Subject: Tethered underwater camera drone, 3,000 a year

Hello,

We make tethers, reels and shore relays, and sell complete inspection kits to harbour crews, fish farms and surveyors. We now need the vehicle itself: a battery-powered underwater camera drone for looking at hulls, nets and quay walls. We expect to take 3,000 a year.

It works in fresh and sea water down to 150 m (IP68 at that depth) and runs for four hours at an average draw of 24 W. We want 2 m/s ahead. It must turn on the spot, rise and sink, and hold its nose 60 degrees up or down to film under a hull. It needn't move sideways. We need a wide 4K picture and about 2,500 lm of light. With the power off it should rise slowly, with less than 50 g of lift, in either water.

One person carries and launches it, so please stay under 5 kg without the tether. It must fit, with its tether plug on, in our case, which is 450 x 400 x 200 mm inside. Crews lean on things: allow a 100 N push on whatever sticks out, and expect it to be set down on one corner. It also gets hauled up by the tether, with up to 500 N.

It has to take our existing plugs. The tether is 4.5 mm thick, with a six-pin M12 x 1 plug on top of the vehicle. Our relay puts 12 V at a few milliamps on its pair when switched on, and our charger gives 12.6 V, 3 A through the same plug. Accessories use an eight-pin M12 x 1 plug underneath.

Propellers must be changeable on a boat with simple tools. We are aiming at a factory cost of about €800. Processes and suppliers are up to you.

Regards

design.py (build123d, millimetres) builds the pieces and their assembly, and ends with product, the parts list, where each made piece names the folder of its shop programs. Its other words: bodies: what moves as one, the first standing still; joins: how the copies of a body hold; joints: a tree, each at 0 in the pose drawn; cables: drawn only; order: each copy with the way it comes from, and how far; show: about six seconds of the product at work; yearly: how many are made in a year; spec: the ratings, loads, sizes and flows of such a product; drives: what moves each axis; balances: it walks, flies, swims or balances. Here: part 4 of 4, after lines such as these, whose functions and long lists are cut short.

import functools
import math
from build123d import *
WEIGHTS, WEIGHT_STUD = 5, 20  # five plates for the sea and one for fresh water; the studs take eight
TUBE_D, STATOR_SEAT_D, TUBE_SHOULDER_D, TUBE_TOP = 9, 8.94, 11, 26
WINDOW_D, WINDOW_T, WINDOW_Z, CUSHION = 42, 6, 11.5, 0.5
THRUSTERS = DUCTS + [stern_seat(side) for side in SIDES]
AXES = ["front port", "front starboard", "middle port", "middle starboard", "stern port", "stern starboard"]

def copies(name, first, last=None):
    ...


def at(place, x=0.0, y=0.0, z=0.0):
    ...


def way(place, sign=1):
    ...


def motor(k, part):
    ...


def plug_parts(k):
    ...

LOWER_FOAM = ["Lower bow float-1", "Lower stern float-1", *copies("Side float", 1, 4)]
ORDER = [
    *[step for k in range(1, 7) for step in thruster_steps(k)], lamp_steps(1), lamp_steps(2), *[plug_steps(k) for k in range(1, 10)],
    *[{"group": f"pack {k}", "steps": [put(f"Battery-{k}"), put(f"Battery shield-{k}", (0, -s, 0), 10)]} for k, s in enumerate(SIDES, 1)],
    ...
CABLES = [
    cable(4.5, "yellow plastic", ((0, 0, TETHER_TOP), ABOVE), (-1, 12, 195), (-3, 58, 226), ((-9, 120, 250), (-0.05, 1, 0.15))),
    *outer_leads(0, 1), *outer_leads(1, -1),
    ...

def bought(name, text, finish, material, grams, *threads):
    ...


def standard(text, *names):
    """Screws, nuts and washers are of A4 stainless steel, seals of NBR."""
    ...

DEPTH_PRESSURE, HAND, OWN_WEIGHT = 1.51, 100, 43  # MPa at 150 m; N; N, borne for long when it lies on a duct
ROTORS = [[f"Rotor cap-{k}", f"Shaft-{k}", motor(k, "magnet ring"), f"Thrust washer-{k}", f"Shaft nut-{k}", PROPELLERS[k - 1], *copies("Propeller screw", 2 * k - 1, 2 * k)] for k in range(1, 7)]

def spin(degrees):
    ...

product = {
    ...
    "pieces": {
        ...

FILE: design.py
        **bought("Flange seal", "O-ring 102 x 2, NBR 70", "black rubber", "rubber NBR", 1.2),
        **bought("Anode", "disc anode 12 x 7, aluminium-zinc-indium alloy, counterbored for an M3 screw", "aluminium", "aluminium", 1.7),
        **standard("ORING 13x1.5", "Socket seal"), **standard("ORING 17x1.5", "Tether seal"), **standard("ORING 18x1.5", "Lamp ring"), **standard("ORING 19x1.5", "Lamp seal"), **standard("ORING 41.5x1.5", "Window seal"), **standard("ORING 43x2", "Port seal"),
        **standard("ISO4762 M3x10", "Flange screw", "Port screw", "Bulkhead screw"), **standard("ISO7380 M3x6", "Board screw"), **standard("ISO7380 M3x8", "Propeller screw", "Core screw", "Anode screw"),
        **standard("INSERT M3x4", "Weight insert"), **standard(f"ROD M3x{WEIGHT_STUD}", "Weight stud"), **standard("ISO7380 M4x12", "Skid screw"), **standard("ISO7089 M3", "Thrust washer", "Weight washer"), **standard("ISO7089 M4", "Skid washer"), **standard("ISO10511 M3", "Shaft nut", "Weight nut"),
        **standard("TAPPING 2.2x6.5", "Camera screw", "Compass screw"), **standard("TAPPING 2.2x13", "Duct screw"), **standard("TAPPING 2.2x8", "Cover screw", "Cone screw"), **standard("TAPPING 2.2x9.5", "Liner screw"), **standard("TAPPING 2.9x9.5", "Shell screw", "Root screw", "Cup screw")},
    "bodies": {"hull": ["Lower shell-1"], **{f"{axis} rotor": rotor for axis, rotor in zip(AXES, ROTORS)}},
    "joins": [
        *[join for k in range(1, 7) for join in (
            [motor(k, "stator"), motor(k, "liner"), "glue"], [f"Bush-{2 * k - 1}", motor(k, "liner"), "press"], [f"Bush-{2 * k}", motor(k, "liner"), "press"],
            [f"Shaft-{k}", f"Rotor cap-{k}", "press"], [motor(k, "magnet ring"), f"Rotor cap-{k}", "glue"])],
        *[[f"Propeller screw-{k}", f"Rotor cap-{(k + 1) // 2}", "glue"] for k in range(1, 13)],  # medium thread locker, which a key undoes
        ["Tether socket-1", "Centre housing-1", "glue"], *[[f"Weight stud-{k}", f"Weight insert-{k}", "glue"] for k in (1, 2)],  # strong thread locker
        *[[name, "Centre housing-1", "glue"] for name in copies("Flange screw", 1, 24) + copies("Core screw", 1, 4) + ["Anode screw-1"]],  # thread sealant keeps the sea from between steel and aluminium; a key undoes it
        *[[name, "Upper shell-1", "snap"] for name in copies("Guard", 1, 4)], *[[name, "Lower shell-1", "press"] for name in copies("Weight insert", 1, 2)],
        *[[f"Plug potting-{k}", plug_parts(k)[0], "glue"] for k in range(1, 10)], *[[f"Dome foam-{k}", f"Guard-{k}", "glue"] for k in range(1, 5)],
        *[join for k in (1, 2) for join in ([f"Lamp potting-{k}", f"Lamp body-{k}", "glue"], [f"Battery shield-{k}", f"Battery-{k}", "glue"], *[[f"Battery {name}-{k}", f"Battery cup-{k}", "glue"] for name in ("pad", "cushion")])],
        ["Upper float-1", "Upper shell-1", "glue"], *[[name, "Lower shell-1", "glue"] for name in LOWER_FOAM]],
    "joints": [{"name": axis, "type": "hinge", "on": "hull", "moves": f"{axis} rotor", "at": at(seat, z=TUBE_TOP / 2), "axis": way(seat)} for axis, seat in zip(AXES, THRUSTERS)],
    # Direct drive: 0.019 N m/A at 3 A rated and 5 A peak (vertical), 0.017 N m/A at 6.5 A and 12 A (stern); 3600 and 4300 rpm.
    # At 2 m/s and 4200 rpm a stern propeller takes 0.2 N m and gives about 19 N; at rest its current limit holds it to about 3900 rpm and 30 N.
    "drives": [{"joint": axis, "by": [motor(k, "stator"), motor(k, "magnet ring")], **(dict(rated=0.057, peak=0.095, speed=21600) if k <= 4 else dict(rated=0.11, peak=0.2, speed=25800))} for k, axis in enumerate(AXES, 1)],
    "balances": True,  # it swims
    "cables": CABLES,
    "order": ORDER,
    "show": [{"light": True, "seconds": 0.6},
             {"move": spin((-720, -720, -720, -720, 0, 0)), "seconds": 1.4},  # dive
             {"move": spin((-1080, -1080, -1080, -1080, 1080, 1080)), "seconds": 1.8, "steady": True},  # ahead at depth
             {"move": spin((-1440, -1440, -720, -720, 1620, 540)), "seconds": 1.2},  # turn and pitch toward the subject
             {"move": spin((-720, -720, 0, 0, 1800, 720)), "seconds": 1.2}],  # surface
    "spec": {"size": [390, 347, None], "grams": 4400, "volts": 10.8, "watts": 24, "ip": 68, "run_hours": 4,
             "loads": [{"on": "Tether plug-1", "newtons": 500, "way": [0, 0, 1]}, *[{"on": name, "newtons": 30, "way": [1, 0, 0]} for name in copies("Stern liner", 1, 2)],
                       {"on": "Window-1", "newtons": round(DEPTH_PRESSURE * math.pi * WINDOW_D ** 2 / 4, -1), "way": [-1, 0, 0]},
                       {"on": "Skid-1", "newtons": HAND, "way": [0, 1, 0]}, {"on": "Port cowl-1", "newtons": OWN_WEIGHT, "way": [0, 0, -1]}, {"on": "Guard-1", "newtons": HAND, "way": [0, 0, -1]},
                       {"on": "Stern liner-1", "newtons": OWN_WEIGHT, "way": [0, 0, 1]}]},
}
